# Six-rotor research drone: product brief

**Who it is for**
- University labs and small flight-test teams running drone traffic trials. They buy ready-built from our catalogue and carry their own cameras and sensors.
- 1,000 aircraft a year.

**Flight**
- Payload: up to 2 kg, slung underneath.
- Take-off mass: 8 kg at most, all included.
- Hover: 18 minutes on one battery.
- Outdoors in dry weather, 0 to 40 °C.

**Payload**
- Mounts on two 12 mm round rails, 155 mm between centres.
- Supply: 22.2 V, 10 A, on an XT60 plug.
- On the ground, 150 mm of clear height for it.
- In flight, it sees the horizon all round.
- Rotor vibration must not spoil its pictures.

**Being seen and tracked**
- Observers can see the aircraft and tell its heading at 150 m in daylight.
- 900 MHz telemetry, with an aerial on a standard RP-SMA thread.

**Handling**
- No more than 1,300 mm across the turning propellers.
- Comes apart for a car boot: no piece over 550 mm on any side.
- Battery changed by hand, without tools.
- Survives a 3 g landing at full mass, on level ground or on the heels of its landing gear.

**Making**
- We have a general machine, sheet-metal and assembly shop. Outside firms supply castings, forgings, extrusions, plastic and rubber mouldings, composites, springs, circuit boards and finishing.

**Design reasoning**

**What the brief means in newtons**

- At 8 kg each rotor hovers at 8 × 9.81 / 6 = 13.1 N. I want nearly twice that for control, so full thrust is 24 N.
- A 3 g landing puts 8 × 9.81 × 3 / 2 = 118 N on each side of the gear.
- The tightest conflict is mass: 2 kg of payload competes with the battery inside 8 kg.

**1. Propellers as large as endurance needs**

Six 381 mm (15 inch) propellers stand on an 800 mm circle, 1,175 mm over the tips. Hover at 6.8 kg takes about 820 W. A 22.2 V, 15 Ah pack holds 333 Wh, and 80% of it lasts 19.5 minutes. With 13 inch propellers, power rises about as 1/diameter, to 946 W, and the same charge lasts 17 minutes. 16 inch would fit the span limit, but needs longer arms for endurance that I already have without payload.

Each rotor leans 8° inward and 3° sideways, the latter to add to its own yaw torque: 11 N × sin 3° × 0.4 m = 0.23 N m, about as much as the motor's reaction. The cost is that some neighbours lean toward each other, leaving about 15 mm between blade tips at rest.

**2. Direct-drive motors**

At 7,000 rpm a propeller lifts 26 N, a little over full thrust, and takes 0.53 N m, or 389 W, from a 500 W motor with a 0.54 N m peak. Hover at 8 kg needs about 0.27 N m against 0.3 rated. Two 684 bearings guide the 4 mm shaft, and a clip under the lower one carries the thrust. A fan on the bell draws air through the windings. Blades swing on 5 mm pins, so they straighten by spin and fold for packing.

**3. Thin arms that do not bend**

Thrust gives 24 N × 0.297 m = 7.1 N m at the root bolts. A moulded arm has room for the cable grooves, plug seat and motor ring in one piece, but nylon alone is too soft: even a solid 24 × 14.1 mm bar reaches only 39 N m² (5,606 mm⁴ × 7 GPa). I bond a 1.52 mm 5052 aluminium strip flush into the top and another into the underside, where they work hardest. Halfway out, 1,998 mm⁴ × 70 GPa of aluminium plus 1,288 mm⁴ × 7 GPa of PA6-GF30 makes about 149 N m². The lower strip also closes the cable grooves. I estimate the first bending mode at about 40 Hz, to be confirmed by a tap test.

**4. Arms pull out of the hub**

Folding arms would put a hinge and latch at the most heavily bent section. Instead each root slides between two hub plates, 22 mm apart, and two 4 mm shoulder screws in reamed holes hold it. An XT60 plug with a signal pin mates as the arm goes home: 23 A peak on a 30 A contact. The top plate is itself the power board. The bottom plate is 3 mm phenolic laminate, which cannot short a chafed lead.

**5. Legs that leave the view, and lock without the servo**

Fixed legs would stand in the picture. These swing up 70°, which brings the whole gear above 300 mm, while the battery box ends at 248 mm. Holding them by servo torque fails: a 3 g landing gives 118 N × 145 mm = 17.1 N m about the leg pivot, against 2.3 N m at stall. So a 24 mm crank and a 49 mm link pass dead centre and rest on the side post at both ends of travel.

- The link takes 17.1 N m / 33 mm = 520 N. The crank's hub runs in its own bush, so this force goes into the cheek plate and not the servo.
- Lifting needs about 0.6 N m at the leg (280 g at 0.21 m), and about as much at the crank in mid-stroke, where leg and crank turn equally fast, against 0.8 rated. A spring helps.
- The leg tube, 25 × 2 mm laminate, sees 15 N m / 770 mm³ = 20 MPa at its socket in a level landing. On the heel, √(15² + 21²) = 26 N m gives 34 MPa.
- The cross tube between the housings sees up to 118 N × 154 mm = 18.2 N m, if all the weight hangs on the rails. At its screw holes that is 18.2 N m / 77 mm³ = 236 MPa, against about 275 MPa yield: a thin margin, and without the stress peak at the holes' edges. A tube of larger diameter, or holes turned to the neutral axis, must be worked out before release.
- A heel landing twists the skid on its leg by 118 N × 0.199 m × sin 26° = 10.3 N m. A moulded key in the leg's end has to take it if the nylon clamp creeps: 10.3 N m / 23 mm = 448 N on 9.2 mm² of each tube wall, or 49 MPa. Whether key and laminate bear that is still to be worked out and tried. The same landing bends the skid beside its leg with 118 N × 184 mm / 312 mm³ = 70 MPa. That is a lot for phenolic laminate, so the skids are glass-fibre epoxy tube, like the rails.

**6. Payload and battery behind rubber**

Gear, rails and battery form one unit, hung from the arms on six silicone dampers, so the payload shares none of the arms' metal. Six thumb screws release it. The rails are 12 × 2 mm glass-fibre epoxy tube. In a level 3 g landing they bend most where they leave the leg housings. There 14.7 N of payload on each free end × 200 mm, plus 17 N from an arm × 111 mm, make 4.8 N m / 136 mm³ = 35 MPa, and the battery adds a little. A landing on the heels bends them more: with dampers 281 mm apart, 118 N × 199 mm × 111 / 281 adds 9.3 N m, for 104 MPa in all. Phenolic laminate breaks near that. Glass-fibre epoxy tube bears about 250 MPa, 2.4 times as much as the rails see, at a cost of some 70 g of payload for rails and skids.

The pack slides into a moulded box from behind, over a 2 mm sill, against a foam pad. A hook-and-loop tie closes after it.

**7. Being seen, and a quiet compass**

An orange ASA canopy carries a tall fin with two strobes, and the nose blade covers are red. The satellite receiver and compass stand 46 mm above the power board. The battery leads enter side by side, so their fields largely cancel.

**Making, at 1,000 a year**

- Arms, blades, fans, canopy, box, clamps and tees: injection moulded, with draft and even walls.
- Dampers, isolators and feet: pressed in moulds. Flat soft pads: die-cut.
- Cheeks, links, motor plates and stiffeners: laser-cut aluminium, with fitted holes reamed in jigs.
- Motor bases and bells: turned, then milled, in 7075. Sockets, blocks, cranks and mounts: milled.
- Hub plate, tray and lid: routed laminate. Tubes: sawn.
- Bought: stators and magnet rings, bearings, servos, battery, avionics, strobes, aerial, plugs, standoffs and screws.

**Leads**

- Battery leads loop under the box through two plugs and enter the hub in a screwed clamp.
- Each pack is bought with a 150 A fuse inside, where its red lead starts, as full thrust draws 6 × 23 = 138 A. There it covers the lead on both sides of the plug, and no loose weight swings between airframe and gear. A blown fuse takes the pack out of use.
- Arm leads lie in the grooves. Motor leads have a service loop, so the controller is soldered outside its pod.
- The gear's leads unplug at its board. The payload lead hangs over a rail.

**Assembly and service**

1. Build and balance the rotors, and fit them to the motor bases.
2. Lay the arm leads, bond the stiffeners, then close the motor pod.
3. Build each leg and retract housing; join them with the cross tube; add rails, tray, box and dampers.
4. Build the hub, slide in the arms and bolt them.
5. Set the airframe on the dampers and tighten the thumb screws.
6. Fit canopy, battery and propellers.

To pack, unplug, undo the thumb screws and lift off the airframe, then draw two bolts for each arm.

**Check against the brief**

- Take-off mass 8 kg: missed with full payload and the 15 Ah pack, at 6.8 + 2 = 8.8 kg, so one of them must shrink. The 6.8 kg is estimated; to be weighed.
- Payload 2 kg: missed with the 15 Ah pack, which leaves about 1.2 kg. The full 2 kg flies with a pack of 1.05 kg (6.8 − 1.97 + 1.05 + 2 = 7.88 kg) that can give 6 × 23 = 138 A, if the cranks' catches stay within the last 0.1 kg: to be weighed.
- Hover 18 minutes: 19.5 minutes by calculation without payload, but to be flown, as that leaves under a tenth in hand. Missed at 8 kg, at roughly 15 minutes, and with 2 kg aboard on the smaller pack, at roughly 8.5. At 8 kg with 2 kg aboard, 18 minutes need 390 Wh from a 1.17 kg pack, nearly twice what it can hold. Question to the buyer: may hover be shorter with payload?
- Rails and payload plug: met, 12 mm rails at 155 mm, and 22.2 V, 10 A on an XT60.
- Clear height 150 mm: met, about 180 mm under the battery plugs.
- Clear horizon: met for a payload below those plugs.
- Vibration: to be tested.
- Visibility at 150 m: to be tested.
- Telemetry and aerial thread: met, 900 MHz modem and 1/4-36 RP-SMA jack.
- Span 1,300 mm: met, 1,175 mm.
- Pieces under 550 mm: met; with the blades folded the gear is largest, at 491 × 470 × 399 mm.
- Battery without tools: met, one hook-and-loop tie and two plugs, all opened by hand.
- 3 g landing, level and on the heels: to be tested, cross tube, skids and rails first. On the heels the rails see 104 MPa of about 250.
- Dry weather, 0 to 40 °C: to be tested hot, and at 0 °C, where the pack gives less; its cold capacity and the hover time left have to be worked out. The motors are open and their bearings only shielded, so rain is excluded.
- 1,000 a year: not shown. Moulds suit 6,000 arms and 12,000 blades, but our hours for machining, bonding and assembly have to be worked out.

Still open:

- The blade-tip gap may shrink to about 8 mm in a fast roll with warm, damp arms. Nothing shows yet that the blades stay clear then: arm flex and blade swing must be calculated, and the arms lengthened if tips can touch.
- With the servos unpowered, a push on a skid can bring its crank to dead centre, where the leg still stands. A further nudge folds it, so the crank needs a spring catch at its leg-down stop: missed. Each newton pushed inward on a skid gives 311 mm / 33 mm × 4.2 mm = 40 N mm at the crank, so a catch that the servo frees with its rated 0.8 N m holds against 20 N at most. The push to expect in handling, and the catch's force and place, have to be worked out and tried.
- With the battery plugs as the only hard stop, a hand would have to go under turning blades. So all six controller signals pass a gate on the power board, which a switch on the radio shuts over the receiver's own lead, past the flight controller; without signals the speed controllers stop. If the radio link is lost, the gate stays as it was. Thrown in flight, the switch drops the aircraft, so it needs a guard on the transmitter, which isn't in the model.

The model below doesn't have the cranks' catches yet. They must be in before release.

design.py (build123d, millimetres) builds the pieces and their assembly, and ends with product, the parts list, where each made piece names the folder of its shop programs. Its other words: bodies: what moves as one, the first standing still; joins: how the copies of a body hold; joints: a tree, each at 0 in the pose drawn; stops: copies that meet at the end of a range; loops: pins that close a linkage; springs: their two ends; cables: drawn only; order: each copy with the way it comes from, and how far; show: about six seconds of the product at work; carries: the load of its use; yearly: how many are made in a year; spec: the ratings, loads, sizes and flows of such a product; drives: what moves each axis; tools: tool points with their payload; balances: it walks, flies, swims or balances. Part 1 of 4:

FILE: design.py
"""Hexacopter research drone: an 800 mm airframe with retracting legs, a finned canopy and a battery box. The nose points to -y."""
import functools
from math import asin, atan2, cos, degrees, dist, hypot, radians, sin, sqrt, tan

from build123d import *


def polar(r, angle):
    return r * cos(radians(angle)), r * sin(radians(angle))


# ---------------------------------------------------------------- general
ARMS = range(6)
ARM_PITCH = 60
NOSE_ARMS = (4, 5)
SIDES = (1, -1)
CLEAR = {2.5: 2.9, 3: 3.4, 4: 4.5}  # clearance holes
THIN, SHEET, PLATE = 1.9, 2.66, 3.04  # aluminium sheet gauges
LEAD_IN = 0.4
# Rails, legs and skids are ground tube, up to 0.05 under size; they are drawn at full size in their clamps
DRAFT, LEAST_DRAFT, SHUT_OFF = 1, 0.6, 3.5  # degrees: moulded walls; ribs and seating faces; where steel shuts on steel
PILOT = 2.3  # for a 2.9 thread-forming screw
NUT_TRAP, NUT_SUNK = 5.6, 2.4  # standard M3 lock nut in a moulded pocket

# ---------------------------------------------------------------- hub
HUB_Z, HUB_GAP = 396, 22  # upper face of the bottom plate, room between the plates
HUB_TOP = HUB_Z + HUB_GAP
HUB_R, HUB_LOBE, HUB_WAIST = 120, 22, 96
BOTTOM_T, BOARD_T = 3, 2
DECK_Z = HUB_TOP + BOARD_T
BRACE_D, BRACE_THREAD = 6, 7.5
GUIDE_X, GUIDE_PLAY = 102, 0.3  # a brace stands on each side of every arm root and guides it in
CANOPY_BRACE = (78, 15)  # beside the socket of every second arm
BOARD_WINDOW = (36, 60)  # for the inertial unit and the signal leads
HUB_VENTS, VENT_D = [polar(62, a) for a in (0, 180)], 26
LEAD_HOLES, LEAD_HOLE_D = [polar(96, a) for a in (80, 215)], 10
# Standard XT60I connector: the socket hangs under the power board, and the plug in the arm's root mates as the arm slides home
XT60_W, XT60_H, XT60_PITCH, XT60_NOSE, XT60_BODY = 15.5, 8.2, 7.2, 7.5, 8.3
MOUTH_R, MOUTH_TO_PINS, MOUTH_TO_SIGNAL = 84, 16.35, 12.7
LEAD_ANGLE, LEAD_D, BATTERY_PAD_R, BATTERY_PAD_PITCH = 330, 5, 76, 15  # the battery leads run out side by side
LEAD_ASIDE, LEAD_RISE, CLAMP_BACK, CLAMP_LIP, CLAMP_WALL, CLAMP_SCREW = -18, 5, 8, 2.5, 2.5, (-4.5, 9.5)  # their clamp on the bottom plate's edge
STROBE_HEADERS = [(s * 14, -64) for s in SIDES]
SPARE_PADS, GEAR_PADS, PMU_PADS = [(8, 68), (-2, 68)], [(-52, -36), (-55, -30)], [(-1, -70), (-7, -70)]
SIGNAL_HEADERS = [(-12.5 + 5 * ((k + 4) % 6), 44) for k in ARMS]
STOP_HEADER = (20, 44)  # from the receiver to the gate that cuts all six signals

# ---------------------------------------------------------------- avionics
CONTROLLER, CONTROLLER_Y, USB_AT = (54, 39, 14.9), 55, (-12, 7)
IMU = (30.5, 41.3, 26.3)
PMU, PMU_Y = (39.5, 27.6, 9.8), -46
MODEM, MODEM_AT = (24, 50, 12), (-50, -8)
RECEIVER, RECEIVER_AT = (22, 40, 12), (50, -8)
GPS_D, GPS_H = 62, 14.3
BRIDGE_H, BRIDGE_T, BRIDGE_LEG, BRIDGE_ARCH, BRIDGE_HOLE = 46, 2, 6.5, 48, 40
BRIDGE_LEGS = [polar(38, a) for a in (35, 145, 225, 315)]
RADIO_Z = 7.5  # the radios lie on shelves, clear of the solder joints

# ---------------------------------------------------------------- canopy (z from its rim)
CANOPY_R, SKIRT_H, CANOPY_H, CANOPY_WALL = 92, 22, 75, 2
RECESS_R, RECESS_W, RECESS_FLOOR, RECESS_CORNER, RECESS_EDGE = 72, 44, 4.2, 1.5, 1
FIN_T, FIN_CORNER, FIN_EDGE, FIN_BLEND = 14, 1.2, 1, 1.5  # thickness at the strobes; radii of its upright edges, its crest and its root
FIN_FRONT, FIN_WEB = 3, 3.8  # the wall that seats the lamp; the web that takes the strobes' screws
FIN_NOSE, FIN_CREST, FIN_TAIL = (-86, 128), (-32, 112), (10, 70)
STROBE_Y, STROBE_Z, STROBE_D, STROBE_BASE, STROBE_H, STROBE_SCREWS = -56, 89, 36, 3, 22, 30
LAMP_Z, PORT_Z, LAMP_D = 74, 90, 5
ANTENNA_ANGLE, ANTENNA_L, ANTENNA_LEAN, ANTENNA_FOLD = 210, 171, 2.3, 90
KNUCKLE_SLANT, KNUCKLE_L, KNUCKLE_D, COUPLING_D, COUPLING_L = 35, 16.5, 10.5, 12, 6.5  # it slants down from the jack to the whip's hinge
FORK_H, FORK_DEEP, TONGUE_T, RIVET_D, RIVET_HEAD = 9, 9, 4, 2.5, 5.5
AERIAL_ANGLE, AERIAL_Z = 22, 4
JACK_D, JACK_SEAT, JACK_Z, JACK_ELBOW, JACK_NECK, JACK_THREAD = 6.35, 93, 21, 3.5, 3, 5  # standard RP-SMA bulkhead, 1/4-36, angled
JACK_BOSS = (18, 29)  # width and height of its flat on the canopy

# ---------------------------------------------------------------- arm (x, z in the hub's frame unless said)
MOTOR_R, POD_Z = 405, 450  # centre of the ring's upper face; the motor leans in from there, and its bell ends on the 800 mm circle
ARM_RISE, MOTOR_LEAN = 8, 3
RING_D, RING_BORE, RING_H = 58, 51, 11
ARM_W, ROOT_W, ARM_DEEP, ARM_BELLY = 24, 40, 15.5, 19  # it is that deep so far past the knee, and tapers from there to the ring
ROOT_END, ROOT_SEAT = 88, 124
ARM_FLARE = [(122, 20), (140, 16.5), (160, 14), (180, 12.6), (200, 12)]  # x, half width
ARM_SKIN, GROOVE_Y, GROOVE_W = 3, 8.5, 3.3  # cable grooves from beneath
LATTICE_FROM, LATTICE_PITCH, LATTICE_COUNT, LATTICE_W, LATTICE_BASE = 182, 11.8, 17, 10, 17
ROOT_BOLT, BOLT_D, BOLT_PLAY = (108, 15), 4, 0.03  # fitted bolts in reamed holes hold the arm within 0.2 degrees, and so keep the blade tips apart
ROOT_PLAY, ROOT_RAMP, ROOT_CORNER = 0.1, 30, 2  # between the plates; lead-in at top and bottom (degrees) and at the sides
LEAD_WAY, LEAD_WELL = 11.6, (98.5, 116, 134.5)  # slot under the plug; well behind it, which is open, then roofed
WELL_Y = ROOT_BOLT[1] - BOLT_D
ROOT_POCKETS = [[(91, 9.6), (96.5, 9.6), (96.5, 13), (104, 13), (104, 17.8), (91, 17.8)], [(114.5, 13), (138, 12), (138, 14.8), (122, 17.8), (114.5, 17.8)]]
POCKET_CORNER, POCKET_ROOF = 1, 0.8  # radii
FOOT_BOSS = 10.4  # it stands on the damper cap
# A bonded aluminium stiffener lies flush in the arm's top, and one in its underside, from behind the root bolts to the ring
STIFFENER_T, STIFFENER_BEND, BOND = 1.52, 2, 0.15  # sheet gauge, inner bend radius and glue line
STIFFENER_ENDS, STIFFENER_PLAY = (-310, -30), 0.3  # x in the arm's own frame; room round the tongue at each end
STIFFENER_INSET, STIFFENER_EDGE, STIFFENER_FORK = 0.2, 0.25, 18  # from the arm's drafted sides; its brushed edges; its opening at the well
STIFFENER_CORNER, STIFFENER_CROTCH, STIFFENER_BLEND = 0.6, 3, 20  # radii at the tongues, in the fork and along the flare
LIP_L, LIP_W = 5, 1.3  # a lip of the arm locates each of its corners
POD_POSTS = [polar(30.5, a) for a in (52, 151, -151, -52)]
POD_BOSS, POD_HOLE = 9.5, 5.8
PILLAR_D, PILLAR_L, PILLAR_THREAD = 5, 18, 6
ISOLATOR_T, ISOLATOR_SQUEEZE, ISOLATOR_WEB = (PILLAR_L - RING_H) / 2, 0.4, 1.2
ESC_D, ESC_T, PAD_T, PAD_SQUEEZE = 49, 1.6, 1.5, 0.2
PAD_X, PAD_W, PAD_CORNER = (0, 21), 25, 2  # soft gap pad under the transistors only
SINK_BOSS_D, SINK_BOSS_H = 5, PAD_T - PAD_SQUEEZE  # the board is screwed down on these
ESC_SCREWS = [polar(21, a) for a in (53, 127, -127, -53)]
ESC_POWER, ESC_SIGNAL = [(-18, 8.5), (-18, -8.5)], (-21.5, 2.5)
ESC_PHASES = [(10.5, k * 8.5) for k in (1, 0, -1)]
PHASE_D, LOOP_X, LOOP_R = 2.4, -7, 7.3  # motor leads, 18 AWG, and their service loop
ESC_LAMP, ESC_LAMP_D = (-20, 0), 6
RING = Pos(MOTOR_R, 0, POD_Z) * Rot(0, -ARM_RISE, 0) * Pos(0, 0, -RING_H / 2)  # the arm's own frame

# ---------------------------------------------------------------- motor (z from its foot
BASE_D, BASE_T, BASE_H = 44, 5, 25
MOTOR_HOLES = [polar(9.5, 45), polar(12.5, 135), polar(9.5, 225), polar(12.5, 315)]  # standard 19 x 25 M3 motor face
MOTOR_VENTS, MOTOR_VENT_D = [polar(15.5, 90 * k) for k in range(4)], 9
BEARING_BORE, BEARING_D, BEARING_W = 4, 9, 4
JOURNAL, BEARING_SEAT = BEARING_BORE - 0.008, BEARING_D - 0.008  # g5 and M6 for the 684 bearing: the outer rings are pressed, the shaft slides in
STATOR_D, STATOR_BORE, STATOR_Z, STATOR_H, STATOR_SLOTS, END_TURNS = 41, 13, 10, 14, 24, 2.8
BELL_D, YOKE_BORE, YOKE_Z, POLES, AIR_GAP = 46, 44, 6.5, 22, 0.3
BELL_WEB, BELL_RIM, BELL_TOP = 27.5, 29, 31
BELL_VENTS, BELL_VENT_D = [polar(15, 30 + 60 * k) for k in range(6)], 10
BELL_BORE, SHAFT_FROM, SHAFT_TO = BEARING_BORE - 0.03, -2, 38
FAN_D, FAN_H, FAN_DISC, FAN_VANES, BELL_HUB = 42, 3.5, 1.3, 12, 18
SEAT_Z, SEAT_T, SEAT_W, SEAT_PAD, SEAT_CORNER = BELL_TOP + FAN_H, 3.3, 12, 22, 3
SEAT_SCREW_X, BLADE_PIVOT = 6, 18
WASHER_T, LUG_T, LUG_D = 0.5, 4, 12
HINGE_D, HINGE_HEAD, HINGE_HEAD_T, HINGE_THREAD = 5, 6.35, 1, 7.2  # the pin that a blade swings on
BLADE_Z = SEAT_Z + SEAT_T + WASHER_T + LUG_T / 2
COVER_Z = BLADE_Z + LUG_T / 2 + WASHER_T
PROP_R = 190.5  # 15 x 5.2 inch
# Blade stations: distance from the pivot, chord, thickness, angle, camber. A rotor lifts 11 N at 4500 rpm, and 26 N at 7000 with 0.53 N m.
BLADE = [(4, 10.5, 3.2, 0, 0.1), (14, 12.5, 3.3, 7, 0.2), (28, 23.5, 3.2, 18, 0.8), (46, 33, 3, 18, 1.5), (70, 33, 2.6, 13.5, 1.5),
         (100, 28.5, 2.1, 10, 1.3), (130, 23, 1.7, 8, 1.1), (155, 16.5, 1.4, 7, 0.8), (PROP_R - BLADE_PIVOT, 10, 1.2, 6.5, 0.4)]
CHORD_AHEAD = 0.42  # share of the chord ahead of the pivot line
TRAILING_EDGE = 0.8  # blunt enough to fill
ROTOR_ANGLES = (55, 150, 90, 30, 160, 80)
_dx, _dy = BLADE_PIVOT - SEAT_PAD / 2 + SEAT_CORNER, SEAT_W / 2 - SEAT_CORNER
FOLD = round(180 - degrees(atan2(_dy, _dx)) - degrees(asin((LUG_D / 2 + SEAT_CORNER) / hypot(_dx, _dy))), 1)  # the root meets the seat's pad

# ---------------------------------------------------------------- gear mounts
DAMPER_R, DAMPER_Z, DAMPER_D, DAMPER_H, DAMPER_NECK = 162, 372, 21, 13, 12
PIN_D, PIN_FLANGE, PIN_FLANGE_T, PIN_L, PIN_THREAD = 8, 25, 2, 25, 11
PIN_FLATS = 22  # for a spanner
POST_TOP = DAMPER_Z + DAMPER_H
CUSHION_D, CUSHION_T = 20, 3
CAP_Z, CAP_H, CAP_D = 391, 8, 22
ARM_FOOT_Z = CAP_Z + CAP_H
EYE_D, EYE_REACH, EYE_SCREWS, POST_T, POST_W = 26, 19, 7, 10, 21
RAIL_X, RAIL_Z, RAIL_D, RAIL_WALL, RAIL_L = 77.5, 358, 12, 2, 460  # standard payload rails, 12 mm at 155
CLAMP_R, SLIT, WIDE_SLIT, PINCH_W = 9, 1, 1.2, 10  # sawn and moulded slits
SHELF_T = 3
POST_L, POST_PINCH, POST_WALL = 28, -12.5, 2.5  # length of the rail post's sleeve; z of its pinch screw; its web and flanges

# ---------------------------------------------------------------- tray and box
TRAY_Z, TRAY_T, TRAY_W, TRAY_FRONT, TRAY_BACK = 344, 2, 148, -104, 84
TRAY_CLAMP_Y, TRAY_CLAMP_T, TRAY_CLAMP_REACH = (-74, 60), 7, 10.5
TRAY_CLAMP_CORE = (-5, -8.5)  # a hole that evens its walls
BOX_W, BOX_H, BOX_FRONT, BOX_BACK, BOX_WALL, LID_T = 102, 96, -78, 65, 2, 2
BOX_SCREWS = [(x, y) for x in (-45.5, 45.5) for y in (-50, 26)]
FLUTE_W, FLUTE_HEAD, JAMB = 4, 9, 8  # flutes under the strap, with a solid head for these screws; jambs for the lid's
LID_SCREWS = [(x, z) for x in (-46.5, 46.5) for z in (-43.5, 43.5)]
BOX_Z = TRAY_Z - BOX_H / 2
PAYLOAD_Z = 170
BATTERY, BATTERY_PLAY = (80, 130, 90), 1
FOAM, FOAM_CORNER, FOAM_T, FOAM_FITTED = 60, 5, 6.4, 5  # soft open-cell polyurethane on the lid, 15 kPa: it presses the pack against its tie
INSERT_D, INSERT_L = 3.5, 5
BATTERY_BACK = BOX_FRONT + FOAM_FITTED + BATTERY[1]
BATTERY_LEAD_X, BATTERY_LEAD_Z, BALANCE_AT = 17, -24, (23, 22)
BOX_SILL, TIE_W, TIE_T, TIE_SLOT = 2, 20, 1.5, (26, 4.5)  # the pack is changed by hand, from behind: it drops in over a sill, and a hook-and-loop tie closes after it
STRAP_Y, STRAP_W, STRAP_T = -12, 92, 2
BATTERY_PLUGS = [((92, -26, 184), (55, 2, 197)), ((54, -11, 197), (18, 18, 216))]  # hub end, battery end
PLUG_L, SPARE_PLUG, SPARE_PLUG_LEAN = 48, (106, 140, 307), 22

# ---------------------------------------------------------------- legs (x, z of the leg on +x)
LEG_D, LEG_WALL, LEG_L, LEG_SPLAY, LEG_OFFSET, LEG_TRAVEL = 25, 2, 343, 26, 5.5, 70
LEG_DIP = 0.5  # degrees that the leg swings in as its crank passes dead centre
SKID_D, SKID_WALL, SKID_L = 16, 2.5, 420
FOOT_D, FOOT_L, FOOT_END, FOOT_STRETCH = 28, 30, 4, 0.4
PIVOT = (86, FOOT_D / 2 + LEG_L * cos(radians(LEG_SPLAY)) + LEG_OFFSET * sin(radians(LEG_SPLAY)))
SOCKET_D, SOCKET_TOP, SOCKET_L, SOCKET_FLOOR, SOCKET_HEAD, SOCKET_NECK = 30, 8, 52, 17, 16, 12
SOCKET_PINCH, SAW_D, SAW_AT = (12.5, -47), 40, (24, -38)  # pinch screw; slitting saw and where it ends
LINK_PIN, LINK_LUG = (-22, -46), 12
SHAFT_D, SLEEVE_D, SLEEVE_COLLAR, SLEEVE_SEAT = 6, 8, 10, 7.5
SHAFT_PLAY, SHAFT_THREAD = 0.07, 7  # the sleeves close by 0.03 as they are pressed in
COLLAR_AT, COLLAR_D, COLLAR_T, COLLAR_PINCH, COLLAR_SLIT_Y = 185, 29, 6, -18, -2
COLLAR_EYE, HOOK_HOLE, TAB_W, TAB_T = 16.3, 2.6, 6.4, 1.8  # thin tab for the spring's hook
TEE_D, TEE_H, TEE_FLOOR, TEE_LUG, TEE_PINCH, TEE_SLIT = 30, 34, 11, 10, (18.5, 29), 16
TEE_CONE, TEE_SPOT, TEE_SPOT_D, SKID_SEAT, SKID_HOLE = [(0, -11), (2, -11), (9, -10.5), (TEE_D / 2, 6)], 10.2, 6.5, SKID_D + 0.2, 3.2
TEE_WALL, TEE_SADDLE, TEE_POCKET = 2.5, 7, 6  # the leg stands on a saddle over the skid, with a pocket on each side
NOTCH_W, NOTCH_DEEP, KEY_H, KEY_PLAY = 3, 5.5, 5, 0.15  # a key on the saddle stands in a notch across the leg's end, and keeps the skid from turning
CHEEK_Y, HOUSING_TOP, BLOCK_H = 29.5, 367, 18
BLOCK_IN, BLOCK_OUT, BLOCK_BOSS, BLOCK_PINCH = -15, 14, -22.5, (10, 16)  # from the rail's axis
BLOCK_SCREWS, NOSE_T = [(-11, -4.5), (-11, 4.5)], 6
BAR_X, BAR_W, BAR_H, BAR_SCREWS = 139, 8, 18, (353.5, 362.5)
BAR_ARCH = (39, 4)  # width and rise: the rope passes under it when the leg is up
CHEEK_LOW, CHEEK_KNEE, CHEEK_CORNER, WINDOW_CORNER = 320, 346, 3, 2.2
FRONT_WINDOW = [(102, 348), (132, 348), (132, 361), (102, 361)]
REAR_WING = [(99, CHEEK_LOW), (93, 309), (105, 303), (122, 303), (146, 348), (146, HOUSING_TOP)]
REAR_RECESS, REAR_RECESS_DEEP = [(99, 311), (106, 307.5), (119, 307.5), (130, 328), (108, 328)], 1
CHEEK_SCREWS = [(RAIL_X + x, RAIL_Z + z) for x, z in BLOCK_SCREWS] + [(BAR_X, z) for z in BAR_SCREWS]
CROSS_D, CROSS_WALL, CROSS_END, CROSS_SCREW_X, CROSS_SEAT = 11.112, 2.1, 69.5, 60, 11.2
BLOCK_BOLTS = [(CROSS_SCREW_X - RAIL_X, 0)] + [(BLOCK_PINCH[0], s * BLOCK_PINCH[1]) for s in SIDES]
SERVO_AT, SERVO, SERVO_OFFSET, SERVO_HOLES = (130, 332), (40, 20, 35), 10, (48, 10)  # standard servo
SERVO_NOSE, SERVO_EYELET, SERVO_NECK = 5.3, 6, 1  # case top to the eyelets in its lugs; their length; case top to the spline
SERVO_SEAMS, SERVO_CORNER, SERVO_BOSS, SERVO_BOSS_H = (12, 24), 3, 13, 2.5
SERVO_FACE = [(-25, -10), (4, -9), (9, -4), (9, 5), (5, 9.5), (-16, 9.5)]  # its tapered end face, about the output; y points down
SERVO_FACE_SCREWS = [(4.2, -6.8), (4.6, 7), (-20, -7), (-14, 6.5)]
SPLINE, SPLINE_L = [polar(2.95 if k % 2 else 2.7, k * 7.2) for k in range(50)], 3.7  # standard 25-tooth servo spline
LINK_PLAY = 0.3
# The crank's hub runs in a bush of its own, so landing loads go into the cheek and the servo gives torque only
CRANK_BUSH, CRANK_FLANGE, CRANK_PLAY = (12, 14, 9), 20, 0.04  # standard flanged bush, 1 thick
MOUNT_L, MOUNT_W, MOUNT_T, MOUNT_BOSS = 56, 24, 3, 5.4
CRANK_T, CRANK_HUB, CRANK_WELL = 6, MOUNT_T + MOUNT_BOSS + 1.1, 7.5
MOUNT_Y = -CHEEK_Y - PLATE
CRANK_Y = MOUNT_Y - MOUNT_T
SERVO_Y = CRANK_Y - SERVO_NECK
LINK_GAP, LINK_BUSH, BUSH_BORE, LINK_W = 1.5, 4.5, 3.1, 9
BUSH_COLLAR, BUSH_SUNK = 7, 1.5  # each link bush is sunk into crank or socket, and takes the shear off its screw
LINK_Y = CRANK_Y + CRANK_HUB + CRANK_T + LINK_GAP + PLATE / 2
CRANK, CRANK_W, CRANK_ANGLE, CRANK_TRAVEL = 24, 10, -120, 150
CRANK_TAIL = (HOUSING_TOP - BAR_H - CRANK_W / 2 - SERVO_AT[1]) / sin(radians(-CRANK_ANGLE))  # behind the cheek
ROPE_EYE = (102, RAIL_Z - BLOCK_H / 2)
SPRING_D, SPRING_WIRE, SPRING_L, SPRING_FREE, SPRING_COILS, SPRING_HOOK = 7, 0.7, 70, 33, 45, 9
SPRING_SEAT = SPRING_D - SPRING_WIRE  # the lower hook: one turn, round the web of the collar's tab
ROPE_END = SPRING_SEAT + SPRING_L + SPRING_HOOK
GEAR_BOARD, GEAR_BOARD_AT, GEAR_SCREW_X, GEAR_SPACER, GEAR_COVER_H, COVER_WALL = (54, 34), (117, 347), 22, 3, 17, 1.5


def on_leg(x, z, lift=0):
    """A point of the leg's own frame as x, z of the aircraft."""
    a = radians(LEG_SPLAY + lift)
    return PIVOT[0] + x * cos(a) - z * sin(a), PIVOT[1] + x * sin(a) + z * cos(a)


def on_crank(along, across, turn=0):
    """A point of the crank's own frame as x, z of the aircraft."""
    x, z = polar(hypot(along, across), CRANK_ANGLE - turn + degrees(atan2(across, along)))
    return SERVO_AT[0] + x, SERVO_AT[1] + z


def heading(a, b):
    return degrees(atan2(b[1] - a[1], b[0] - a[0]))


# Crank and link stretch out with the leg down and fold over each other with it up. At both ends the crank has gone 7 degrees or more past dead centre
# and the load holds it on the side post (down: by its tail; up: by its flank), so the servo carries none of it, and only keeps the crank there against knocks.
LINK_END = on_leg(*LINK_PIN)
KNEE = on_crank(CRANK, 0)
LINK, LINK_ANGLE = dist(KNEE, LINK_END), heading(KNEE, LINK_END)
SPRING_EYE = on_leg(COLLAR_EYE + (HOOK_HOLE + TAB_W) / 4 - LEG_OFFSET, -COLLAR_AT - TAB_T / 2)
ROPE_ANGLE = heading(SPRING_EYE, ROPE_EYE)


# ================================================================ sketch helpers
def outline(points, plane=Plane.XY, radius=0):
    with BuildSketch(plane) as sketch:
        Polygon(*points, align=None)
        if radius:
            fillet(sketch.vertices(), radius)
    return sketch.sketch


def discs(places, d, plane=Plane.XY):
    with BuildSketch(plane) as sketch:
        with Locations(*places):
            Circle(d / 2)
    return sketch.sketch


def panel(x0, x1, y0, y1, plane=Plane.XY, radius=0):
    return outline([(x0, y0), (x1, y0), (x1, y1), (x0, y1)], plane, radius)


def level(z):
    return Plane.XY.offset(z)


def drill(places, d, plane=Plane.XY, reach=100):
    """Holes square to the plane, as far as reach to both sides."""
    extrude(discs(places, d, plane), reach, both=True, mode=Mode.SUBTRACT)


def lead_in(d, mouth, inward):
    """The chamfer at the mouth of a bore."""
    extrude(discs([(0, 0)], d + 2 * LEAD_IN, Plane(mouth, z_dir=inward)), 2 * LEAD_IN, taper=45, mode=Mode.SUBTRACT)


def nut_trap(seat):
    """A hexagonal pocket over the plane that a lock nut bears on."""
    extrude(outline([polar(NUT_TRAP / sqrt(3), 60 * k) for k in range(6)], seat), 2 * NUT_SUNK, mode=Mode.SUBTRACT)


def lean(height, draft=DRAFT):
    """How far a drafted wall leans over that height."""
    return height * tan(radians(draft))


def upright_edges(part):
    return part.edges().filter_by(lambda e: abs(e.tangent_at(0).Z) > 0.9)


def spin(profile, mode=Mode.ADD):
    """A profile of (radius, z) revolved about z."""
    revolve(outline(profile, Plane.XZ), Axis.Z, mode=mode)


def tube(d, wall, length):
    with BuildPart() as part:
        with BuildSketch():
            Circle(d / 2)
            Circle(d / 2 - wall, mode=Mode.SUBTRACT)
        extrude(amount=length)
    return part.part


def spacer(d, length, thread, depth, core):
    """A round spacer, drilled through and tapped from both ends."""
    r, c = d / 2, 0.3
    with BuildPart() as part:
        spin([(thread / 2, 0), (r - c, 0), (r, c), (r, length - c), (r - c, length), (thread / 2, length),
              (thread / 2, length - depth), (core / 2, length - depth), (core / 2, depth), (thread / 2, depth)])
    return part.part


# ================================================================ hub
def around(points):
    """The points repeated at every arm."""
    return [polar(hypot(x, y), degrees(atan2(y, x)) + ARM_PITCH * k) for k in range(6) for x, y in points]


ROOT_BOLTS = around([(ROOT_BOLT[0], -ROOT_BOLT[1]), ROOT_BOLT])
HUB_BRACES = around([(GUIDE_X, s * ((ROOT_W + BRACE_D) / 2 + GUIDE_PLAY)) for s in SIDES])
CANOPY_BRACES = around([CANOPY_BRACE])[::2]
POWER_PINS = around([(MOUTH_R - MOUTH_TO_PINS, s * XT60_PITCH / 2) for s in SIDES])
BATTERY_PADS = [tuple(Vector(BATTERY_PAD_R, -s * BATTERY_PAD_PITCH / 2).rotate(Axis.Z, LEAD_ANGLE))[:2] for s in SIDES]  # plus, minus
PLATE_EDGE = polar(HUB_R, ARM_PITCH / 2)[0] + polar(HUB_LOBE, ARM_PITCH / 2)[1]
LEAD_CLAMP = Rot(0, 0, LEAD_ANGLE) * Pos(PLATE_EDGE, LEAD_ASIDE, HUB_Z)
BATTERY_HOLE, PIN_HOLE, BRANCH_HOLE = 5, 2.7, 1.7  # plated
BOARD_OUTLINE = around([polar(HUB_WAIST + 2, -18), (HUB_R, -HUB_LOBE), (HUB_R, HUB_LOBE), polar(HUB_WAIST + 2, 18)])


def make_bottom_plate():
    with BuildPart() as part:
        extrude(outline(around([(HUB_R, -HUB_LOBE), (HUB_R, HUB_LOBE)]), radius=8), BOTTOM_T)
        drill(ROOT_BOLTS, BOLT_D)
        drill(HUB_BRACES + CANOPY_BRACES, CLEAR[2.5])
        drill(HUB_VENTS, VENT_D)
        drill(LEAD_HOLES, LEAD_HOLE_D)
        drill([tuple((LEAD_CLAMP * Pos(*CLAMP_SCREW)).position)[:2]], CLEAR[3])
    return part.part


def make_power_board():
    """The top plate of the hub, which is also the power distributor."""
    w, l = BOARD_WINDOW
    with BuildPart() as part:
        extrude(outline(BOARD_OUTLINE, radius=4), BOARD_T)
        extrude(panel(-w / 2, w / 2, -l / 2, l / 2, radius=4), BOARD_T, mode=Mode.SUBTRACT)
        drill(ROOT_BOLTS, BOLT_D)
        drill(BRIDGE_LEGS, 3.2)
        drill(HUB_BRACES + CANOPY_BRACES, 2.7)
        drill(BATTERY_PADS, BATTERY_HOLE)
        drill(POWER_PINS, PIN_HOLE)
        with BuildSketch():
            with PolarLocations(MOUTH_R - MOUTH_TO_SIGNAL, 6):
                SlotOverall(2, 1, rotation=90)
        extrude(amount=BOARD_T, mode=Mode.SUBTRACT)
        drill(SPARE_PADS + GEAR_PADS + PMU_PADS, BRANCH_HOLE)
    return part.part


def make_hub_brace():
    return spacer(BRACE_D, HUB_GAP, 2.5, BRACE_THREAD, 2.05)


BRIDGE_R, BRIDGE_FOOT, BRIDGE_ROOF = GPS_D / 2 + 0.3 + BRIDGE_T, RADIO_Z - BRIDGE_T, BRIDGE_H - BRIDGE_T


def bridge_cone(z, inset=0):
    """Radius and z on the bridge's wall."""
    return BRIDGE_R - inset + lean(BRIDGE_H - z, SHUT_OFF), z


def make_compass_bridge():
    """A cone with two arches: it holds the satellite receiver with its compass, and both radios, away from the power board."""
    rim, arch, under = BRIDGE_H + BRIDGE_T, BRIDGE_ARCH / 2, level(BRIDGE_FOOT)
    crown, root, seat = arch - lean(BRIDGE_ROOF - BRIDGE_FOOT, SHUT_OFF), bridge_cone(RADIO_Z), (BRIDGE_R - BRIDGE_T, BRIDGE_H)
    brim = root[0] + BRIDGE_T
    with BuildPart() as part:
        with BuildSketch(Plane.XZ) as section:
            Polygon((0, BRIDGE_FOOT), (brim, BRIDGE_FOOT), (brim - lean(BRIDGE_T), RADIO_Z), root, bridge_cone(rim), (seat[0], rim), seat, (0, BRIDGE_H), align=None)
            fillet([v for v in section.vertices() if min(dist((v.X, v.Y), corner) for corner in (root, seat)) < 0.01], BRIDGE_T / 2)
        revolve(axis=Axis.Z)
        extrude(outline([(-arch, BRIDGE_FOOT), (arch, BRIDGE_FOOT), (crown, BRIDGE_ROOF), (-crown, BRIDGE_ROOF)], Plane.XZ), GPS_D, both=True, mode=Mode.SUBTRACT)
        for s, (x, y), (w, l, _) in ((1, RECEIVER_AT, RECEIVER), (-1, MODEM_AT, MODEM)):
            edge, front = x + s * w / 2, min(y - l / 2, BRIDGE_LEGS[-1][1] - BRIDGE_LEG)
            extrude(panel(*sorted((s * (arch + 1), edge)), front, BRIDGE_LEGS[0][1] + BRIDGE_T, under, 3), BRIDGE_T)
            extrude(discs([(edge - s * 4, e * 15) for e in SIDES], 3, under), -BRIDGE_FOOT, taper=DRAFT)
        extrude(discs(BRIDGE_LEGS, BRIDGE_LEG, under), BRIDGE_T)
        extrude(discs(BRIDGE_LEGS, BRIDGE_LEG, under), -BRIDGE_FOOT, taper=DRAFT)
        with BuildSketch(Plane.XZ) as room:
            Polygon((0, BRIDGE_FOOT), bridge_cone(BRIDGE_FOOT, BRIDGE_T), bridge_cone(BRIDGE_ROOF, BRIDGE_T), (0, BRIDGE_ROOF), align=None)
            fillet(room.vertices().group_by(Axis.Y)[-1].sort_by(Axis.X)[-1], BRIDGE_T / 2)
        revolve(axis=Axis.Z, mode=Mode.SUBTRACT)
        drill([(0, 0)], BRIDGE_HOLE)
        drill(BRIDGE_LEGS, PILOT)
    return part.part


def make_lead_clamp():
    """Threaded on both battery leads (along x), which its lip carries over the bottom plate's edge at x = 0. One screw holds it and draws its jaw on them."""
    (x, y), side = CLAMP_SCREW, LEAD_D + CLAMP_WALL
    boss, top = y + 3.5, LEAD_RISE + 8.5
    jaws = [(boss, top), (y - 3.5, top), (y - 3.5, 2 * LEAD_RISE), (-side, 2 * LEAD_RISE)]
    with BuildPart() as part:
        section = outline([(-side, -2 * BOTTOM_T), (boss, -2 * BOTTOM_T), *jaws], Plane.YZ, 1.5)
        extrude(section, -CLAMP_BACK, taper=DRAFT)
        split(bisect_by=Plane.XY)
        extrude(section, CLAMP_LIP, taper=DRAFT)
        with BuildSketch(Plane.YZ, mode=Mode.PRIVATE) as bore:
            with Locations((0, LEAD_RISE)):
                SlotCenterToCenter(LEAD_D, LEAD_D)
        for opening in (bore.sketch, panel(0, 2 * y, LEAD_RISE - WIDE_SLIT / 2, LEAD_RISE + WIDE_SLIT / 2, Plane.YZ)):
            extrude(opening, CLAMP_BACK, both=True, taper=-LEAST_DRAFT, mode=Mode.SUBTRACT)
        drill([(x, y)], PILOT)
        drill([(x, y)], CLEAR[3], reach=LEAD_RISE)
    return part.part


def dome(inset):
    """The canopy's dome with its six recesses, smaller all round by inset."""
    rise, waist = CANOPY_H - SKIRT_H, CANOPY_R - lean(SKIRT_H)
    ball = (waist ** 2 + rise ** 2) / (2 * rise)
    centre, r = CANOPY_H - ball, waist - inset
    with BuildPart() as recess:
        half = RECESS_W / 2 + inset + lean(CANOPY_H)
        extrude(panel(RECESS_R - inset - lean(CANOPY_H), HUB_R, -half, half, level(RECESS_FLOOR - inset + CANOPY_H)), -CANOPY_H, taper=DRAFT)
        fillet(recess.edges(), RECESS_CORNER + inset)
    with BuildPart() as part:
        with BuildSketch(Plane.XZ):
            with BuildLine():
                shoulder = (r, centre + sqrt((ball - inset) ** 2 - r ** 2))
                Polyline((0, CANOPY_H - inset), (0, 0), (CANOPY_R - inset, 0), shoulder)
                RadiusArc(shoulder, (0, CANOPY_H - inset), inset - ball)
            make_face()
        revolve(axis=Axis.Z)
        with PolarLocations(0, len(ARMS)):
            add(recess.part, mode=Mode.SUBTRACT)
        fillet(part.edges(Select.NEW), RECESS_EDGE)
    return part.part


def fin(inset, front):
    """The fin, smaller by inset, and by front at its upright edge."""
    foot = SKIRT_H - 2 * inset
    half, nose = FIN_T / 2 + lean(STROBE_Z - foot) - inset, FIN_NOSE[0] - lean(LAMP_Z - foot) + front
    peak, crest, tail = (FIN_NOSE[0] - 2, FIN_NOSE[1] - inset), (FIN_CREST[0] - inset / 2, FIN_CREST[1] - inset), (FIN_TAIL[0] - inset, FIN_TAIL[1] - inset / 2)
    with BuildPart() as part:
        extrude(panel(-half, half, nose, FIN_TAIL[0] + FIN_T, level(foot)), FIN_NOSE[1], taper=DRAFT)
        fillet(upright_edges(part), FIN_CORNER)
        with BuildSketch(Plane.YZ):
            with BuildLine():
                Polyline(tail, (tail[0], 0), (peak[0], 0), peak)
                ThreePointArc(peak, crest, tail)
            make_face()
        extrude(amount=FIN_T, both=True, mode=Mode.INTERSECT)
        fillet(part.faces().filter_by(GeomType.CYLINDER).sort_by(SortBy.AREA)[-1].edges().filter_by_position(Axis.Z, CANOPY_H, FIN_NOSE[1]), FIN_EDGE)
    return part.part


def jack_boss(inset):
    w, h = JACK_BOSS
    with BuildPart() as part:
        extrude(panel(RECESS_R, JACK_SEAT + lean(JACK_Z) - inset, inset - w / 2, w / 2 - inset).rotate(Axis.Z, ANTENNA_ANGLE), h - inset, taper=DRAFT)
    return part.part


@functools.cache
def canopy_outside():
    shell, blade, boss = dome(0), fin(0, 0), jack_boss(0)
    with BuildPart() as part:
        add(shell)
        add(blade)
        fillet(part.edges(Select.NEW), FIN_BLEND)
        add(boss)
    return part.part


@functools.cache
def canopy_room():
    """It rises into the fin as a duct for the leads of strobes and lamp, and runs under the recesses, over the pins of the arm sockets."""
    bodies = [dome(CANOPY_WALL), fin(CANOPY_WALL, FIN_FRONT), jack_boss(CANOPY_WALL)]
    deep = FIN_NOSE[1] - STROBE_Z + STROBE_D / 2
    web = FIN_WEB / 2 + lean(deep, LEAST_DRAFT)
    with BuildPart() as part:
        add(bodies)
        extrude(panel(-FIN_T / 2, FIN_T / 2, STROBE_Y - web, STROBE_Y + web, level(FIN_NOSE[1])), -deep, taper=LEAST_DRAFT, mode=Mode.SUBTRACT)
        drill(CANOPY_BRACES, BRACE_D, reach=RECESS_FLOOR)
    return part.part


JACK_FACE = Rot(0, 0, ANTENNA_ANGLE) * Pos(JACK_SEAT, 0, JACK_Z) * Rot(0, 90 - DRAFT, 0)
# Holes across the line of draw: the plane of the mouth, diameter, depth
CANOPY_HOLES = [(Plane((FIN_T / 2 + 1, STROBE_Y, STROBE_Z + k * STROBE_SCREWS / 2), z_dir=(1, 0, 0)), d, FIN_T + 2) for k, d in ((-1, 1.7), (0, 10), (1, 1.7))]
CANOPY_HOLES += [(Plane((0, FIN_NOSE[0] - 1, z), z_dir=(0, -1, 0)), LAMP_D + 0.2, FIN_FRONT + 2) for z in (LAMP_Z, PORT_Z)]
CANOPY_HOLES += [(Plane(JACK_FACE).offset(1), JACK_D + 0.25, CANOPY_WALL + 2),
                 (Plane((*polar(CANOPY_R + 1, AERIAL_ANGLE), AERIAL_Z), z_dir=(*polar(1, AERIAL_ANGLE), 0)), 4, CANOPY_WALL + 2)]


def make_canopy():
    outside, room = canopy_outside(), canopy_room()
    with BuildPart() as part:
        add(outside)
        add(room, mode=Mode.SUBTRACT)
        drill(CANOPY_BRACES, CLEAR[2.5], reach=RECESS_FLOOR)
        for mouth, d, depth in CANOPY_HOLES:
            extrude(discs([(0, 0)], d, mouth), -depth, mode=Mode.SUBTRACT)
    return part.part


# ================================================================ arm and motor pod
def in_arm(x, z=HUB_Z):
    """x, z of the hub's frame in the arm's own."""
    p = (RING.inverse() * Pos(x, 0, z)).position
    return p.X, p.Z


ARM_KNEE = in_arm(MOTOR_R - (POD_Z - HUB_TOP) / tan(radians(ARM_RISE)), HUB_TOP)[0]
KNOB_X = in_arm(DAMPER_R, (HUB_TOP + ARM_FOOT_Z) / 2)[0]
SOLE_Z = HUB_Z + ROOT_PLAY
ARM_TOP = [in_arm(ROOT_END - 0.5, HUB_TOP), (ARM_KNEE, RING_H / 2), (-RING_D / 2, RING_H / 2)]
ARM_UNDERSIDE = [in_arm(ROOT_END + 2.2, SOLE_Z), in_arm(ROOT_SEAT, SOLE_Z), (ARM_KNEE + ARM_BELLY, RING_H / 2 - ARM_DEEP), (-RING_D / 2, -RING_H / 2)]


def arm_side(drop=0, floor=None):
    """The arm from the side: level at the root, rising from the thumb screw on."""
    (run, rise), top, end = polar(10, ROOT_RAMP), RING_H / 2, RING_D
    back = in_arm(ROOT_END - 0.5 - run, HUB_TOP - rise)
    upper = [(x, z - drop) for x, z in ((end, top), ARM_TOP[1], ARM_TOP[0], back)]
    lower = [in_arm(ROOT_END + 2.2 - run, SOLE_Z + rise), *ARM_UNDERSIDE, (end, -top)]
    return outline(upper + ([(back[0], floor), (end, floor)] if floor else lower), Plane.XZ)


def both_sides(half):
    return outline([(x, -y) for x, y in half] + half[::-1])


def lattice():
    with BuildSketch() as windows:
        for k in range(LATTICE_COUNT):
            x, y = in_arm(LATTICE_FROM)[0] + k * LATTICE_PITCH, (-1) ** k * LATTICE_W / 2
            add(outline([(x - LATTICE_BASE / 2, -y), (x + LATTICE_BASE / 2, -y), (x, y)], radius=1))
    return windows.sketch


def stiffener_plan(play, proud):
    """A stiffener or its recess from above: play is left round the tongue at each end, and its sides stand proud of the arm's."""
    wide, narrow, lip = ROOT_W / 2, ARM_W / 2, LIP_W + STIFFENER_PLAY - play
    root, tip = STIFFENER_ENDS[0] - play, STIFFENER_ENDS[1] + play
    return both_sides([(root, wide - lip), (root + LIP_L, wide - lip), (root + LIP_L, wide + proud), *[(in_arm(x)[0], y + proud) for x, y in ARM_FLARE],
                       (tip - LIP_L, narrow + proud), (tip - LIP_L, narrow - lip), (tip, narrow - lip)])


def stiffener_seat(face):
    """The recess along that face of the arm."""
    depth = STIFFENER_T + BOND
    with BuildPart() as part:
        extrude(outline([(x, z - depth) for x, z in face] + [(x, z + depth) for x, z in face[::-1]], Plane.XZ), ROOT_W, both=True)
        extrude(stiffener_plan(STIFFENER_PLAY, STIFFENER_PLAY), HUB_GAP, both=True, mode=Mode.INTERSECT)
    return part.part


@functools.cache
def arm_blank():
    """The arm with all that goes right through it, drafted both ways from its middle plane."""
    corner = [(ROOT_END, ROOT_W / 2 - ROOT_CORNER), (ROOT_END + ROOT_CORNER, ROOT_W / 2)]
    half = [*[(in_arm(x)[0], y) for x, y in corner + ARM_FLARE], (-RING_BORE / 2 + 5, ARM_W / 2)]
    seats = [stiffener_seat(ARM_TOP), stiffener_seat(ARM_UNDERSIDE)]
    plug_seat = Plane(RING.inverse() * Pos(MOUTH_R, 0, HUB_TOP - XT60_H))
    slant, reach = tan(radians(ARM_RISE)), 20
    with BuildPart() as foot:  # boss that stands on the damper cap
        extrude(discs([(KNOB_X, 0)], FOOT_BOSS), -reach, taper=DRAFT)
        split(bisect_by=Plane(RING.inverse() * Pos(0, 0, ARM_FOOT_Z)))
    with BuildSketch() as openings:
        Circle(RING_BORE / 2)
        with Locations(*POD_POSTS):
            Circle(POD_HOLE / 2)
        # the thumb screw crosses the line of draw, so it passes through a cored slot
        with Locations((KNOB_X, 0)):
            SlotOverall(4.3 + (HUB_TOP - ARM_FOOT_Z) * slant, 4.3)
        add(panel(in_arm(ROOT_END - 10)[0], in_arm(LEAD_WELL[0] + 5)[0], -LEAD_WAY / 2, LEAD_WAY / 2))
        add(lattice())
    with BuildPart() as part:
        for way in (reach, -reach):
            extrude(both_sides(half), way, taper=DRAFT)
            extrude(discs([(0, 0)], RING_D), way, taper=DRAFT)
            extrude(discs(POD_POSTS, POD_BOSS), way, taper=DRAFT)
        extrude(arm_side(), RING_D, both=True, mode=Mode.INTERSECT)
        add(seats, mode=Mode.SUBTRACT)
        add(foot.part)
        extrude(panel(-XT60_NOSE, XT60_BODY, -XT60_W / 2 - 0.05, XT60_W / 2 + 0.05, plug_seat), reach, taper=-DRAFT, mode=Mode.SUBTRACT)
        for way in (reach, -reach):
            extrude(openings.sketch, way, taper=-DRAFT, mode=Mode.SUBTRACT)
        # the well behind the plug; its outer end leans further, for the mould shuts there
        near, far = (in_arm(x)[0] for x in LEAD_WELL[:2])
        loft([panel(near - lean(abs(z)), far + lean(abs(z), SHUT_OFF), -WELL_Y - lean(abs(z)), WELL_Y + lean(abs(z)), level(z), 1.5) for z in (-reach, 0, reach)], ruled=True, mode=Mode.SUBTRACT)
    return part.part

@functools.cache
def arm_hollows():
    """Cable grooves and root pockets, cored from beneath up to the skin."""
    floor = level(-14)
    x = lambda at: in_arm(at)[0]
    with BuildPart() as part:
        for s in SIDES:
            for pocket in ROOT_POCKETS:
                extrude(outline([(x(at), s * y) for at, y in pocket][::s], floor), 32, taper=LEAST_DRAFT)
        extrude(panel(x(LEAD_WELL[2] + 2.5), x(157.5), -5, 5, floor), 32, taper=DRAFT)
        for s, end in zip(SIDES, (x(LATTICE_FROM), x(LATTICE_FROM) + (LATTICE_COUNT - 1) * LATTICE_PITCH)):
            extrude(outline([(end - s * 11, -4), (end - s * 3.3, 5), (end - s * 11, 5)][::s], floor), 32, taper=DRAFT)
        fillet(upright_edges(part), POCKET_CORNER)
        for s in SIDES:
            extrude(panel(x(LEAD_WELL[1] - 5), -RING_BORE / 2 + 4, s * GROOVE_Y - GROOVE_W / 2, s * GROOVE_Y + GROOVE_W / 2, floor), 32, taper=LEAST_DRAFT)
        extrude(panel(x(LEAD_WELL[1] - 4), x(LEAD_WELL[2]), -GROOVE_Y, GROOVE_Y, floor), 32, taper=DRAFT)
        extrude(arm_side(ARM_SKIN, -20), RING_D, both=True, mode=Mode.INTERSECT)
        roofs = [(core, core.edges().filter_by(lambda e: abs(e.tangent_at(0).Z) < 0.5 and e.center().Z > 0)) for core in part.solids()]
        add([core.fillet(POCKET_ROOF, roof) for core, roof in roofs], mode=Mode.REPLACE)
    return part.part


BOLT_MOUTHS = [RING.inverse() * Pos(ROOT_BOLT[0], s * ROOT_BOLT[1], HUB_TOP) for s in SIDES]


def bolt_holes():
    """Through the arm and both stiffeners, with a lead-in at the top."""
    with Locations(*BOLT_MOUTHS):
        CounterSinkHole(BOLT_D / 2, BOLT_D / 2 + LEAD_IN, HUB_GAP + 1, 90)


def make_arm():
    blank, hollows = arm_blank(), arm_hollows()
    with BuildPart() as part:
        add(blank)
        add(hollows, mode=Mode.SUBTRACT)
        bolt_holes()
    return part.part


def stiffener(face, side, radius):
    """A bent strip on that side of a face of the arm. It has the arm's windows, and forks round the well to the root bolts."""
    with BuildPart() as part:
        with BuildSketch(Plane.XZ):
            with BuildLine():
                FilletPolyline(*face, radius=radius)
                offset(amount=STIFFENER_T, side=side)
            make_face()
        extrude(amount=ROOT_W, both=True)
        with BuildSketch() as plan:
            add(stiffener_plan(0, -STIFFENER_INSET))
            add(panel(in_arm(ROOT_END)[0], in_arm(LEAD_WELL[1])[0], -STIFFENER_FORK / 2, STIFFENER_FORK / 2, radius=STIFFENER_CROTCH), mode=Mode.SUBTRACT)
            fillet([v for v in plan.vertices() if min(abs(v.X - end) for end in STIFFENER_ENDS) < 2 * LIP_L], STIFFENER_CORNER)
            fillet([plan.vertices().sort_by_distance((in_arm(x)[0], s * y, 0))[0] for x, y in ARM_FLARE for s in SIDES], STIFFENER_BLEND)
            add(lattice(), mode=Mode.SUBTRACT)
        extrude(amount=HUB_GAP, both=True, mode=Mode.INTERSECT)
        chamfer(part.edges(Select.NEW), STIFFENER_EDGE)
        bolt_holes()
    return part.part


def make_upper_stiffener():
    strip = stiffener(ARM_TOP, Side.RIGHT, STIFFENER_BEND)
    with BuildPart() as part:
        add(strip)
        drill([(DAMPER_R, 0)], CLEAR[4], Plane(RING.inverse() * Pos(0, 0, HUB_TOP)))
    return part.part


def make_lower_stiffener():
    """It shuts the cable grooves, so that each chord of the arm is a box."""
    strip = stiffener(ARM_UNDERSIDE, Side.LEFT, STIFFENER_BEND + STIFFENER_T)
    with BuildPart() as part:
        add(strip)
        drill([(KNOB_X, 0)], FOOT_BOSS + STIFFENER_PLAY)
    return part.part


def make_isolator():
    """Four pads on a thin ring, thick toward +y: turned over, it leans the motor the other way."""
    half, slope = (ISOLATOR_T + ISOLATOR_SQUEEZE) / 2, RING_D * tan(radians(MOTOR_LEAN / 2))
    with BuildPart() as part:
        extrude(discs(POD_POSTS, POD_BOSS - 0.5), ISOLATOR_T, both=True)
        extrude(outline([(-RING_D, slope - half), (RING_D, -half - slope), (RING_D, half + slope), (-RING_D, half - slope)], Plane.YZ), RING_D, both=True, mode=Mode.INTERSECT)
        with BuildSketch():
            Circle(RING_D / 2 - 0.5)
            Circle(RING_BORE / 2, mode=Mode.SUBTRACT)
        extrude(amount=ISOLATOR_WEB / 2, both=True)
        drill(POD_POSTS, PILLAR_D)
    return part.part


def make_pod_pillar():
    return spacer(PILLAR_D, PILLAR_L, 2.5, PILLAR_THREAD, 2.05)


def pod_outline():
    with BuildSketch() as sketch:
        Circle(RING_D / 2 + 0.5)
        with Locations(*POD_POSTS):
            Circle(POD_BOSS / 2)
        fillet([v for v in sketch.vertices() if abs(hypot(v.X, v.Y) - RING_D / 2 - 0.5) < 0.01 and abs(v.Y) > 1], 8)
        with Locations(*POD_POSTS):
            Circle(CLEAR[2.5] / 2, mode=Mode.SUBTRACT)
    return sketch.sketch


def make_motor_plate():
    with BuildPart() as part:
        extrude(pod_outline(), THIN)
        drill([(0, 0)], 10)
        drill(MOTOR_HOLES, CLEAR[3])
        drill(MOTOR_VENTS, MOTOR_VENT_D)
    return part.part


def make_heat_sink():
    with BuildPart() as part:
        extrude(pod_outline(), SHEET)
        extrude(discs(ESC_SCREWS, SINK_BOSS_D), SHEET + SINK_BOSS_H)
        drill([ESC_LAMP], ESC_LAMP_D)
        drill(ESC_SCREWS, 2.5)
    return part.part


def make_thermal_pad():
    with BuildPart() as part:
        extrude(panel(*PAD_X, -PAD_W / 2, PAD_W / 2, radius=PAD_CORNER), PAD_T)
    return part.part


def make_speed_controller():
    with BuildPart() as part:
        extrude(discs([(0, 0)], ESC_D), ESC_T)
        drill(ESC_SCREWS, 2.7)
    return part.part


# ================================================================ motor and propeller
BASE_OUTSIDE = [(STATOR_BORE / 2 - 0.02 - LEAD_IN, BASE_H), (STATOR_BORE / 2 - 0.02, BASE_H - LEAD_IN), (STATOR_BORE / 2 - 0.02, STATOR_Z),
                (8, STATOR_Z), (8, BASE_T), (BASE_D / 2 - 1, BASE_T), (BASE_D / 2, BASE_T - 1), (BASE_D / 2, 0)]
BASE_BORE = 7.8
BELL_UNDERSIDE = [(2.75, BASE_H), (2.75, BASE_H + 0.5), (BELL_HUB / 2, BASE_H + 0.5), (BELL_HUB / 2, BELL_WEB), (YOKE_BORE / 2 - 0.32, BELL_WEB),
                  (YOKE_BORE / 2 - 0.02, BELL_WEB + 0.3), (YOKE_BORE / 2 - 0.02, BELL_RIM), (BELL_D / 2, BELL_RIM)]
BELL_CHAMFER = 1
SEAT_SCREWS = [(s * SEAT_SCREW_X, 0) for s in SIDES]
BLADE_PIVOTS = [(s * BLADE_PIVOT, 0) for s in SIDES]
CLIP_GROOVE, CLIP_T = 3.2, 0.6  # DIN 6799


def make_motor_base():
    seat = [(BEARING_SEAT / 2 + 0.3, 0), (BEARING_SEAT / 2, 0.3), (BEARING_SEAT / 2, BEARING_W), (BASE_BORE / 2, BEARING_W)]
    with BuildPart() as part:
        spin(BASE_OUTSIDE + seat + [(r, BASE_H - z) for r, z in seat[::-1]])
        drill(MOTOR_HOLES, 3, reach=BASE_T)
        drill(MOTOR_VENTS, MOTOR_VENT_D)
    return part.part


def make_bell():
    """Its hub rises through the fan, so that the blade seat is clamped on metal."""
    with BuildPart() as part:
        spin(BELL_UNDERSIDE + [(BELL_D / 2, BELL_TOP - BELL_CHAMFER), (BELL_D / 2 - BELL_CHAMFER, BELL_TOP), (BELL_HUB / 2, BELL_TOP), (BELL_HUB / 2, SEAT_Z),
                               (BELL_BORE / 2, SEAT_Z), (BELL_BORE / 2, BASE_H)])
        drill(BELL_VENTS, BELL_VENT_D)
        drill(SEAT_SCREWS, 3)
    return part.part


def make_motor_shaft():
    r, c, groove = JOURNAL / 2, 0.3, -CLIP_T - 0.05
    with BuildPart() as part:
        spin([(0, SHAFT_FROM), (r - c, SHAFT_FROM), (r, SHAFT_FROM + c), (r, groove), (CLIP_GROOVE / 2, groove), (CLIP_GROOVE / 2, 0), (r, 0),
              (r, SHAFT_TO - c), (r - c, SHAFT_TO), (0, SHAFT_TO)])
    return part.part


def make_fan():
    """Radial vanes under a disc: it throws out the air that it draws up through the windings. The heads of the blade pins key it."""
    under = FAN_H - FAN_DISC
    with BuildPart() as part:
        spin([(0, under), (FAN_D / 2, under), (FAN_D / 2, under + 0.5), (FAN_D / 2 - 1.5, FAN_H), (0, FAN_H)])
        with BuildSketch():
            Circle(BELL_HUB / 2 + FAN_DISC)
            with PolarLocations(FAN_D / 2 - 4.5, FAN_VANES, 180 / FAN_VANES):
                Rectangle(8, 1.1)
        extrude(amount=under)
        drill([(0, 0)], BELL_HUB + 0.15)
        with BuildSketch():
            with PolarLocations(BLADE_PIVOT + 3, 2):
                SlotCenterToCenter(6, HINGE_HEAD + 0.25)
        extrude(amount=FAN_H, mode=Mode.SUBTRACT)
    return part.part


def make_blade_seat():
    with BuildPart() as part:
        with BuildSketch():
            SlotCenterToCenter(2 * BLADE_PIVOT, SEAT_W)
        extrude(amount=SEAT_T)
        with BuildSketch():
            RectangleRounded(SEAT_PAD, SEAT_W, SEAT_CORNER)
        extrude(amount=COVER_Z - SEAT_Z)
        drill([(0, 0)], BEARING_BORE + 0.1)
        drill(SEAT_SCREWS, CLEAR[3])
        drill(BLADE_PIVOTS, HINGE_D)
    return part.part


HINGE_L = COVER_Z - SEAT_Z
HINGE_OUTSIDE = [(HINGE_D / 2 - 0.3, HINGE_L), (HINGE_D / 2 - 0.01, HINGE_L - 0.3), (HINGE_D / 2 - 0.01, 0), (HINGE_HEAD / 2, 0), (HINGE_HEAD / 2, -HINGE_HEAD_T)]


def make_blade_pin():
    """Stands in the seat's reamed hole, and is screwed tight to the cover. The blade's 515 N bear on its plain shank with 26 MPa."""
    with BuildPart() as part:
        spin([(0, HINGE_L), *HINGE_OUTSIDE, (0, -HINGE_HEAD_T)])
        drill([(0, 0)], 3, level(HINGE_L), HINGE_THREAD)
        drill([(0, 0)], 2.5)
    return part.part


def make_blade_cover():
    with BuildPart() as part:
        with BuildSketch():
            SlotCenterToCenter(2 * BLADE_PIVOT, SEAT_W)
            Circle(9)
            with GridLocations(SEAT_SCREW_X + BLADE_PIVOT, 0, 2, 1):
                SlotOverall(6, 3.6, rotation=90, mode=Mode.SUBTRACT)
        extrude(amount=THIN)
        drill(SEAT_SCREWS + BLADE_PIVOTS, 3.2)
    return part.part


def blade_plane(x, angle):
    """A station's plane: its x runs along the chord toward the leading edge."""
    return Plane(origin=(x, 0, 0), x_dir=(0, *polar(1, angle)), z_dir=(1, 0, 0))


def camber_line(u, chord, camber, lift=0):
    """A point of the mean line, at the share u of the chord from the leading edge."""
    return (CHORD_AHEAD - u) * chord, 4 * camber * u * (1 - u) + lift


def blade_section(x, chord, thick, angle, camber):
    fullness = [(1, 0), (0.75, 0.45), (0.5, 0.85), (0.3, 1), (0.12, 0.8), (0.03, 0.36)]  # from the trailing edge forward
    upper, lower = ([camber_line(u, chord, camber, s * ((thick - TRAILING_EDGE) * f + TRAILING_EDGE) / 2) for u, f in fullness] for s in SIDES)
    nose = camber_line(0, chord, camber)
    with BuildSketch(blade_plane(x, angle)) as sketch:
        with BuildLine():
            Spline(*upper, nose)
            Spline(nose, *lower[::-1])
            Line(lower[0], upper[0])
        make_face()
    return sketch.sketch


@functools.cache
def make_blade_ccw():
    with BuildPart() as part:
        loft([blade_section(*station) for station in BLADE])
        with BuildSketch():
            Circle(LUG_D / 2)
            Polygon((0, -LUG_D / 2), (7, -LUG_D / 2), (11, -3.5), (11, 3), (7, LUG_D / 2), (0, LUG_D / 2), align=None)
        extrude(amount=LUG_T / 2, both=True)
        drill([(0, 0)], HINGE_D + 0.2)
    return part.part


def make_blade_cw():
    other_hand = make_blade_ccw()
    with BuildPart() as part:
        mirror(other_hand, Plane.XZ)
    return part.part


# ================================================================ gear mounts
PIN_OUTSIDE = [(PIN_D / 2 - LEAD_IN, PIN_L), (PIN_D / 2, PIN_L - LEAD_IN), (PIN_D / 2, 0), (PIN_FLANGE / 2, 0), (PIN_FLANGE / 2, -PIN_FLANGE_T)]
CAP_OUTSIDE = [(CAP_D / 2 - 3, CAP_H), (CAP_D / 2 - 2, CAP_H - 1), (CAP_D / 2 - 2, 2), (CAP_D / 2, 2), (CAP_D / 2, 0)]
CAP_BORE, CAP_DEPTH = PIN_D + 0.2, DAMPER_Z + PIN_L - CAP_Z


def make_damper():
    foot = DAMPER_D / 2 - 3
    with BuildPart() as part:
        with BuildSketch(Plane.XZ):
            with BuildLine():
                Polyline((foot, DAMPER_H), (DAMPER_NECK / 2, DAMPER_H), (DAMPER_NECK / 2, DAMPER_H + 3), (PIN_D / 2, DAMPER_H + 3), (PIN_D / 2, 0), (foot, 0))
                ThreePointArc((foot, 0), (DAMPER_D / 2, DAMPER_H / 2), (foot, DAMPER_H))
            make_face()
        revolve(axis=Axis.Z)
    return part.part


def make_damper_pin():
    with BuildPart() as part:
        spin([(0, PIN_L), *PIN_OUTSIDE, (0, -PIN_FLANGE_T)])
        drill([(0, 0)], 4, level(PIN_L), PIN_THREAD)
        drill([(0, 0)], 3.3, level(PIN_L), PIN_THREAD + 3)
        extrude(panel(-PIN_FLANGE, PIN_FLANGE, -PIN_FLATS / 2, PIN_FLATS / 2), PIN_L, both=True, mode=Mode.INTERSECT)
    return part.part
